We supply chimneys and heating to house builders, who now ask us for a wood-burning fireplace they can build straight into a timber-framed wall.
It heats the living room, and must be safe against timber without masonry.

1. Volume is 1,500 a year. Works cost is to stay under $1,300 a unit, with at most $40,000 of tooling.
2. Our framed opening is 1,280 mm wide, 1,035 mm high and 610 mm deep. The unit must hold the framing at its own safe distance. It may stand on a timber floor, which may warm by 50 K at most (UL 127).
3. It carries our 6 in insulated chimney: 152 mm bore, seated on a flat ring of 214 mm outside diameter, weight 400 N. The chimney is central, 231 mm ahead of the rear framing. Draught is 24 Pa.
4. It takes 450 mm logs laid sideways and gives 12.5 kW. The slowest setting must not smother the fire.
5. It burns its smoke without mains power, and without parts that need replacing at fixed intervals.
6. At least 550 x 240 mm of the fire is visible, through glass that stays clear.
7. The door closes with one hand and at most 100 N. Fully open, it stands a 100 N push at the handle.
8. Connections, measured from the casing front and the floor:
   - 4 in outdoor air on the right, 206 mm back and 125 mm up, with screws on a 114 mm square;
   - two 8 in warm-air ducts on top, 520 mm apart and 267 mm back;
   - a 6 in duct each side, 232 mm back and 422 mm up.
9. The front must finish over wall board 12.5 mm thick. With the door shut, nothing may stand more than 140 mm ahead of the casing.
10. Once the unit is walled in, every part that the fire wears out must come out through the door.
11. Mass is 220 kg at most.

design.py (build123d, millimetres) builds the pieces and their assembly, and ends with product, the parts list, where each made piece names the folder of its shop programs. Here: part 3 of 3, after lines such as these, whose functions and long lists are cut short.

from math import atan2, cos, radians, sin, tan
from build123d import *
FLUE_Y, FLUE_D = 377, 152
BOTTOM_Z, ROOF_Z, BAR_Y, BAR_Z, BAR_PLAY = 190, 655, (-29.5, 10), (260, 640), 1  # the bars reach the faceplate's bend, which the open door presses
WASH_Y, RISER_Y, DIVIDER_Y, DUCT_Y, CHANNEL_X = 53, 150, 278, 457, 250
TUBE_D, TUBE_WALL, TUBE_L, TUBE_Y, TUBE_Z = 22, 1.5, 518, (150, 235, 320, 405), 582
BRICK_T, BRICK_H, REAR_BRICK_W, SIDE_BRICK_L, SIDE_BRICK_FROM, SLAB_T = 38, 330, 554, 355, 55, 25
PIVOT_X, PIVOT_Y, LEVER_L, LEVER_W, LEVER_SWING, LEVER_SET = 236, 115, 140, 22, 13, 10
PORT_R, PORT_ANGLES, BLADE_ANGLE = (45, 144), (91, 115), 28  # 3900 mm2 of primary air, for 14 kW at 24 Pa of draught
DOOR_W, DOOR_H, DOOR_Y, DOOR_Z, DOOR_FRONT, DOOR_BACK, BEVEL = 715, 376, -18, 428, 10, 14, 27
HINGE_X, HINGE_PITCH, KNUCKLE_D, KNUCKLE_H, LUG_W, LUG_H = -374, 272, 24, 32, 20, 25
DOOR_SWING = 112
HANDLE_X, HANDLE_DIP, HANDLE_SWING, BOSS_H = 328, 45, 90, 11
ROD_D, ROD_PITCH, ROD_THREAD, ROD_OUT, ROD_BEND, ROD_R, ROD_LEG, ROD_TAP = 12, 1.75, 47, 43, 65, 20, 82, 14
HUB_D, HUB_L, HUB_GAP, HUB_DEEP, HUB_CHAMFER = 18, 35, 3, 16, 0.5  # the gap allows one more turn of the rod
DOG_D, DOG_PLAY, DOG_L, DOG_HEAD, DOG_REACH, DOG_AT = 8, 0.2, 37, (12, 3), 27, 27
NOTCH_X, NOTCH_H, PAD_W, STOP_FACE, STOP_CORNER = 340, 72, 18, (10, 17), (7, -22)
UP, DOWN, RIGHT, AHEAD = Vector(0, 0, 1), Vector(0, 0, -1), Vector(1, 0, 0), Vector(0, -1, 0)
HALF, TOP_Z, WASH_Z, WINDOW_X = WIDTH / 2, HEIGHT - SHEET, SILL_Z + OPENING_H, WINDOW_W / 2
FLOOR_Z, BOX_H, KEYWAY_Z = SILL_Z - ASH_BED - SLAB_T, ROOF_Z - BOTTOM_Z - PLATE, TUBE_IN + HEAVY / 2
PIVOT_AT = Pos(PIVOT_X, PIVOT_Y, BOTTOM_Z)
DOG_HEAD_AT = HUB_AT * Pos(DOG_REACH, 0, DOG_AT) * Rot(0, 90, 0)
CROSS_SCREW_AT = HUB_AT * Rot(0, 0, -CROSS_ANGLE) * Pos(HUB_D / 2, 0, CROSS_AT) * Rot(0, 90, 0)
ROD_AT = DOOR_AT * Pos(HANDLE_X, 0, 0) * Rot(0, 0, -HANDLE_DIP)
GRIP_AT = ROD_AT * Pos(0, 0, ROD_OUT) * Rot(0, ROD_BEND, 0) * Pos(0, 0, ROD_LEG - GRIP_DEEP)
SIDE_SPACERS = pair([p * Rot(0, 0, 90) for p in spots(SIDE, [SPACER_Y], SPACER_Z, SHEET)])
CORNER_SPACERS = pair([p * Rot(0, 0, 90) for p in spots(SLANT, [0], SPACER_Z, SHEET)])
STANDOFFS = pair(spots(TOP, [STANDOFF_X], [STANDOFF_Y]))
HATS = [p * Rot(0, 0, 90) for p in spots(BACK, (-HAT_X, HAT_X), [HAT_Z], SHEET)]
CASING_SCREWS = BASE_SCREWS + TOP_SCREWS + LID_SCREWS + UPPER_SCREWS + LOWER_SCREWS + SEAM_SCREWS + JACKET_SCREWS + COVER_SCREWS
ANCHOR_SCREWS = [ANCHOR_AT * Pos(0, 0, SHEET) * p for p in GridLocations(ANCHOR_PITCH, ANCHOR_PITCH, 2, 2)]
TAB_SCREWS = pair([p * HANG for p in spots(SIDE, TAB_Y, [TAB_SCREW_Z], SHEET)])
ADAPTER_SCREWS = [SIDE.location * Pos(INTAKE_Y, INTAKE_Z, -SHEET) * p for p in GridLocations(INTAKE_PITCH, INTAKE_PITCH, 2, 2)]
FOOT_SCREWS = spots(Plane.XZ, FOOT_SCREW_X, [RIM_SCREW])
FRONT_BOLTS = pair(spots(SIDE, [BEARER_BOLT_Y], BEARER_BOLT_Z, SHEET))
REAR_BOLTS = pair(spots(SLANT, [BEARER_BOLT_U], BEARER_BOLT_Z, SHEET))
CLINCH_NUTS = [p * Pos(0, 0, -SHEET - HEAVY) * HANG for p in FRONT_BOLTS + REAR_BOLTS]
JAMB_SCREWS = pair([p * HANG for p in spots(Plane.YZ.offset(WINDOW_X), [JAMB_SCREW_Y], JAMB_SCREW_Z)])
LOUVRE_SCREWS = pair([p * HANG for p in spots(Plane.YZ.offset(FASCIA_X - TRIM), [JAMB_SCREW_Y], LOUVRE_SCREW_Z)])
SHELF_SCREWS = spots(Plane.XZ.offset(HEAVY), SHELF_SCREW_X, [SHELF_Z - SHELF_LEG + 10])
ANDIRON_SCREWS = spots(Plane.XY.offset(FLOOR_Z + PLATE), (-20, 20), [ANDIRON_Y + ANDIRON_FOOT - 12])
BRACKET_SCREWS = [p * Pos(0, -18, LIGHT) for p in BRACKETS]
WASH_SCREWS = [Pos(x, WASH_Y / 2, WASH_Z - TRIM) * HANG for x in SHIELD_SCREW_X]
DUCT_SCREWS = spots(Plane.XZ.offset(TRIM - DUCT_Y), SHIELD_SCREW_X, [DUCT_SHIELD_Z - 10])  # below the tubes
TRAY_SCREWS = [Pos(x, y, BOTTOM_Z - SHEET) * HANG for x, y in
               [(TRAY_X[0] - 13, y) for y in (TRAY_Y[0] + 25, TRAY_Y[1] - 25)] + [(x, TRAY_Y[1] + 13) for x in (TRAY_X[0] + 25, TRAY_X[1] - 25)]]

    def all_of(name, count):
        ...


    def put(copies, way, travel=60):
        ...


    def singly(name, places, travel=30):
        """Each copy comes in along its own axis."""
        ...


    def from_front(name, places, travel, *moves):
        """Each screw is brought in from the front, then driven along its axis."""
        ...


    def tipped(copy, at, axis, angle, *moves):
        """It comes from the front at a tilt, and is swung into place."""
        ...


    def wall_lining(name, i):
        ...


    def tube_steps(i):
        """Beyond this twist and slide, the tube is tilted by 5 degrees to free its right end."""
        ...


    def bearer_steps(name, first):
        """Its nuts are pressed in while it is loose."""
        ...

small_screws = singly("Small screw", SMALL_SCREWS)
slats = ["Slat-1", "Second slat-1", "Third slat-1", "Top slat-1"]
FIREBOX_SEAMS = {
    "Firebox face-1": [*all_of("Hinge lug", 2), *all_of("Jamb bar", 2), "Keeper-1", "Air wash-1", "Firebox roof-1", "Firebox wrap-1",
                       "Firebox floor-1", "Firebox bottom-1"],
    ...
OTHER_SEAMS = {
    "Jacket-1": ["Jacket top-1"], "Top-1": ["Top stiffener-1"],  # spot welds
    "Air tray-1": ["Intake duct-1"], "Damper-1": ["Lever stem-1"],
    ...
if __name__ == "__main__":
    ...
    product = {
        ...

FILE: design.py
        "joins": [
            *[[a, b, "weld"] for a, others in {**FIREBOX_SEAMS, **OTHER_SEAMS}.items() for b in others],  # MIG on steel, TIG on stainless
            ["Rope gasket-1", "Door-1", "glue"],  # high-temperature silicone, 315 C
            ["Flue gasket-1", "Anchor flange-1", "glue"],  # stove cement, 1100 C
            ["Glass gasket-1", "Glass-1", "glue"],  # self-adhesive for fitting; in use the retainers hold it
            *[[nut, "Front bearer-1" if i < len(FRONT_BOLTS) else "Rear bearer-1", "press"] for i, nut in enumerate(all_of("Clinch nut", len(CLINCH_NUTS)))],
            ["Blanket-1", "Jacket top-1", "rests"], ["Base board-1", "Base-1", "rests"],
            *[["Baffle-1", tube, "rests"] for tube in all_of("Air tube", 4)],
            *[[lining, "Firebox floor-1", "rests"] for lining in ["Floor refractory-1", "Rear refractory-1", *all_of("Side refractory", 2), *all_of("Guard", 2)]]],

        "joints": [
            {"name": "door", "type": "hinge", "on": "frame", "moves": "door", "at": [HINGE_X, DOOR_Y, DOOR_Z], "axis": DOWN,
             "range": [0, DOOR_SWING], "after": {"latch": HANDLE_SWING}, "lifts_off": True},  # once it stands open
            {"name": "latch", "type": "screw", "on": "door", "moves": "handle", "at": ROD_AT.position, "axis": AHEAD, "pitch": ROD_PITCH,
             "range": [0, HANDLE_SWING], "holds_by": ["Latch roller-1", "Keeper-1"]},
            {"name": "roller", "type": "hinge", "on": "handle", "moves": "roller", "at": DOG_HEAD_AT.position, "axis": RIGHT},
            {"name": "air", "type": "hinge", "on": "frame", "moves": "damper", "at": PIVOT_AT.position, "axis": DOWN,
             "range": [LEVER_SET - LEVER_SWING, LEVER_SET + LEVER_SWING], "holds_by": ["Damper-1", "Friction washer-1"]}],  # pressed by the disc springs
        "stops": [
            {"joint": "door", "at": 0, "between": ["Rope gasket-1", "Firebox face-1"]},  # the latch squeezes the rope by 3.5
            {"joint": "door", "at": DOOR_SWING, "between": ["Door-1", "Faceplate-1"]},  # shim and jamb bar behind take the load
            {"joint": "latch", "at": 0, "between": ["Latch roller-1", "Keeper-1"]},
            {"joint": "latch", "at": HANDLE_SWING, "between": ["Cross screw-1", "Door-1"]},
            *[{"joint": "air", "at": LEVER_SET + s * LEVER_SWING, "between": ["Damper-1", "Firebox face-1"]} for s in (-1, 1)]],
        "order": [
            # The firebox is welded
            {"put": ["Firebox face-1"]}, put(all_of("Hinge lug", 2), AHEAD), put(["Keeper-1", "Air wash-1"], -AHEAD), put("Firebox roof-1", UP),
            put(["Right channel-1", "Left channel-1"], -AHEAD, 500), put(all_of("Baffle stop", 2), DOWN), put("Duct wall-1", -AHEAD),
            put("Firebox wrap-1", -AHEAD, 520), put("Firebox floor-1", DOWN, 80), put("Air divider-1", DOWN), put("Firebox bottom-1", DOWN),
            put("Riser-1", RIGHT), put("Riser-2", -RIGHT), put("Flue outlet-1", UP), put("Lifting eye-1", UP, 130),
            put(all_of("Jamb bar", 2), AHEAD), put(all_of("Jamb shim", 2), AHEAD),
            *bearer_steps("Front bearer", 0), *bearer_steps("Rear bearer", len(FRONT_BOLTS)),
            # After painting: damper and air tray
            {"group": "damper", "steps": [{"put": ["Damper-1"]}, put("Lever stem-1", AHEAD.rotate(Axis.Z, LEVER_SET))]},
            tipped("@damper", PIVOT_AT.position, DOWN, LEVER_SET),
            {"group": "pivot", "steps": [{"put": ["Pivot bush-1"]}, *[put(copy, UP) for copy in ("Disc spring-2", "Disc spring-1", "Friction washer-1")]]},
            *[{"put": [copy], "path": [DOWN * 40, AHEAD * 200]} for copy in ("@pivot", "Pivot screw-1")],
            {"group": "tray", "steps": [{"put": ["Air tray-1"]}, put("Intake duct-1", RIGHT)]}, put("@tray", DOWN, 200), *singly("Tray screw", TRAY_SCREWS),
            # Shields, tubes and linings, through the opening
            {"put": ["Duct shield-1"], "path": [AHEAD * 60, DOWN * 150, AHEAD * 600]}, *from_front("Duct screw", DUCT_SCREWS, 60, DOWN * 100),
            {"put": ["Wash shield-1"], "path": [DOWN * 110, AHEAD * 600]}, *from_front("Wash screw", WASH_SCREWS, 50),
            *tube_steps(3), *tube_steps(2),
            tipped("Baffle-1", (0, TUBE_Y[2], TUBE_Z), RIGHT, 16, AHEAD.rotate(Axis.X, 16) * 155, DOWN * 100),
            *tube_steps(1), *tube_steps(0),
            tipped("Rear refractory-1", (0, DUCT_Y - BRICK_T, FLOOR_Z), RIGHT, 45, UP * 70),
            *[wall_lining(name, i) for name in ("Side refractory", "Guard") for i in (0, 1)],
            *[{"put": [copy], "path": [DOWN * 40, RIGHT * 60 * side, AHEAD * 200]} for copy, side in zip(all_of("Bracket", 2), (-1, 1))],
            *from_front("Bracket screw", BRACKET_SCREWS, 50),
            *[{"put": [copy], "path": [UP * 70, AHEAD * 500]} for copy in ("Floor refractory-1", "Andiron-1")], *from_front("Andiron screw", ANDIRON_SCREWS, 180),
            # The door is glazed and hung
            {"group": "pane", "steps": [{"put": ["Glass-1"]}, {"put": ["Glass gasket-1"], "in_place": "wound"}]},
            {"group": "latch", "steps": [{"put": ["Latch dog-1"]}, put("Latch roller-1", -RIGHT), put("Latch hub-1", -RIGHT)]},
            {"group": "door", "steps": [
                {"put": ["Door-1"]}, put("Handle rod-1", AHEAD), put("@pane", -AHEAD), put(all_of("Glass frame", 2), -AHEAD),
                put(all_of("Retainer", 12), -AHEAD), put(all_of("Retainer screw", 12), -AHEAD), put("Rope gasket-1", -AHEAD),
                put("@latch", -AHEAD), put("Cross screw-1", Plane(CROSS_SCREW_AT).z_dir, 30)]},
            put(all_of("Set screw", 2), RIGHT, 10), tipped("@door", (NOTCH_X, DOOR_Y + DOOR_BACK + HUB_GAP + DOG_AT, DOOR_Z), UP, 2.5, RIGHT * -22),
            put(all_of("Hinge pin", 2), UP, 65),
            put("Ash shelf-1", AHEAD), *singly("Shelf screw", SHELF_SCREWS),
            # The casing closes round it
            {"group": "base", "steps": [{"put": ["Base-1"]}, *singly("Tab screw", TAB_SCREWS), put("Base board-1", UP)]}, put("@base", DOWN),
            {"group": "jacket", "steps": [{"put": ["Jacket-1"]}, put("Jacket top-1", UP, 220)]},
            put("@jacket", UP, 800), put("Blanket-1", UP), put("Back-1", UP, 950), put(["Right side-1", "Left side-1"], UP, 950),
            *singly("Bearer bolt", FRONT_BOLTS + REAR_BOLTS),
            {"group": "top", "steps": [{"put": ["Top-1"]}, put("Top stiffener-1", DOWN)]}, put("@top", UP),
            put(["Upper front-1", "Lower front-1"], AHEAD), put("Rear cover-1", -AHEAD), *singly("Casing screw", CASING_SCREWS),
            *singly("Adapter screw", ADAPTER_SCREWS), *small_screws[:len(FOOT_SCREWS)],
            # Trim
            {"group": "louvre", "steps": [{"put": ["Fascia-1"]}, put(all_of("Comb", 3), -AHEAD), *[put(slat, AHEAD) for slat in slats]]},
            {"group": "trim", "steps": [{"put": ["Faceplate-1"]}, put("@louvre", AHEAD), *singly("Louvre screw", LOUVRE_SCREWS, 12)]},
            put("@trim", AHEAD, 150), *from_front("Faceplate screw", JAMB_SCREWS, 12, AHEAD * 25, DOWN * 100),
            *[put(copy, AHEAD.rotate(Axis.Z, LEVER_SET)) for copy in ("Lever knob-1", "Knob screw-1")],
            *[put(copy, Plane(GRIP_AT).z_dir, 80) for copy in ("Grip-1", "Grip washer-1", "Lock washer-1", "Grip screw-1")],
            # The installer fits the spacers and the anchor plate, which comes welded
            *singly("Side spacer", SIDE_SPACERS), *singly("Corner spacer", CORNER_SPACERS), *singly("Top standoff", STANDOFFS),
            *singly("Rear standoff", HATS), *small_screws[len(FOOT_SCREWS):],
            {"group": "anchor", "steps": [{"put": ["Anchor flange-1"]}, *[put(f"Collar {n}-1", UP) for n in ("spigot", "liner", "neck", "skirt", "ring")],
                                          put("Flue gasket-1", DOWN)]},
            put("@anchor", UP), *singly("Anchor screw", ANCHOR_SCREWS)],
        "show": [
            {"move": {"air": LEVER_SET + LEVER_SWING}, "seconds": 0.8}, {"move": {"latch": HANDLE_SWING}, "seconds": 0.7},
            {"move": {"door": 95}, "seconds": 1.7}, {"move": {"door": 0}, "seconds": 1.5},
            {"move": {"latch": 0}, "seconds": 0.7}, {"move": {"air": 0}, "seconds": 0.8}],
        "carries": [{"on": ["Collar ring-1"], "newtons": 400}, {"on": ["Floor refractory-1"], "newtons": 150}],  # chimney, and logs
        "spec": {
            "size": [1276, None, 1032],
            "hot": {"Firebox wrap-1": 350, "Firebox roof-1": 400, "Flue outlet-1": 400},
            "loads": [{"joint": "latch", "newtons": 200}, {"joint": "air", "newtons": 100}, {"joint": "door", "newtons": 100}],
            # Primary air from the damper's port to the flue; upstream of the port, the tray stands open to the room
            "flows": [{"of": "air", "in": (PIVOT_AT * Rot(0, 0, sum(PORT_ANGLES) / 2) * Pos(sum(PORT_R) / 2, 0, 2)).position,
                       "out": [0, FLUE_Y, (ROOF_Z + TOP_Z) / 2], "open": {"air": LEVER_SET + LEVER_SWING}, "bore": 60}]},
    }
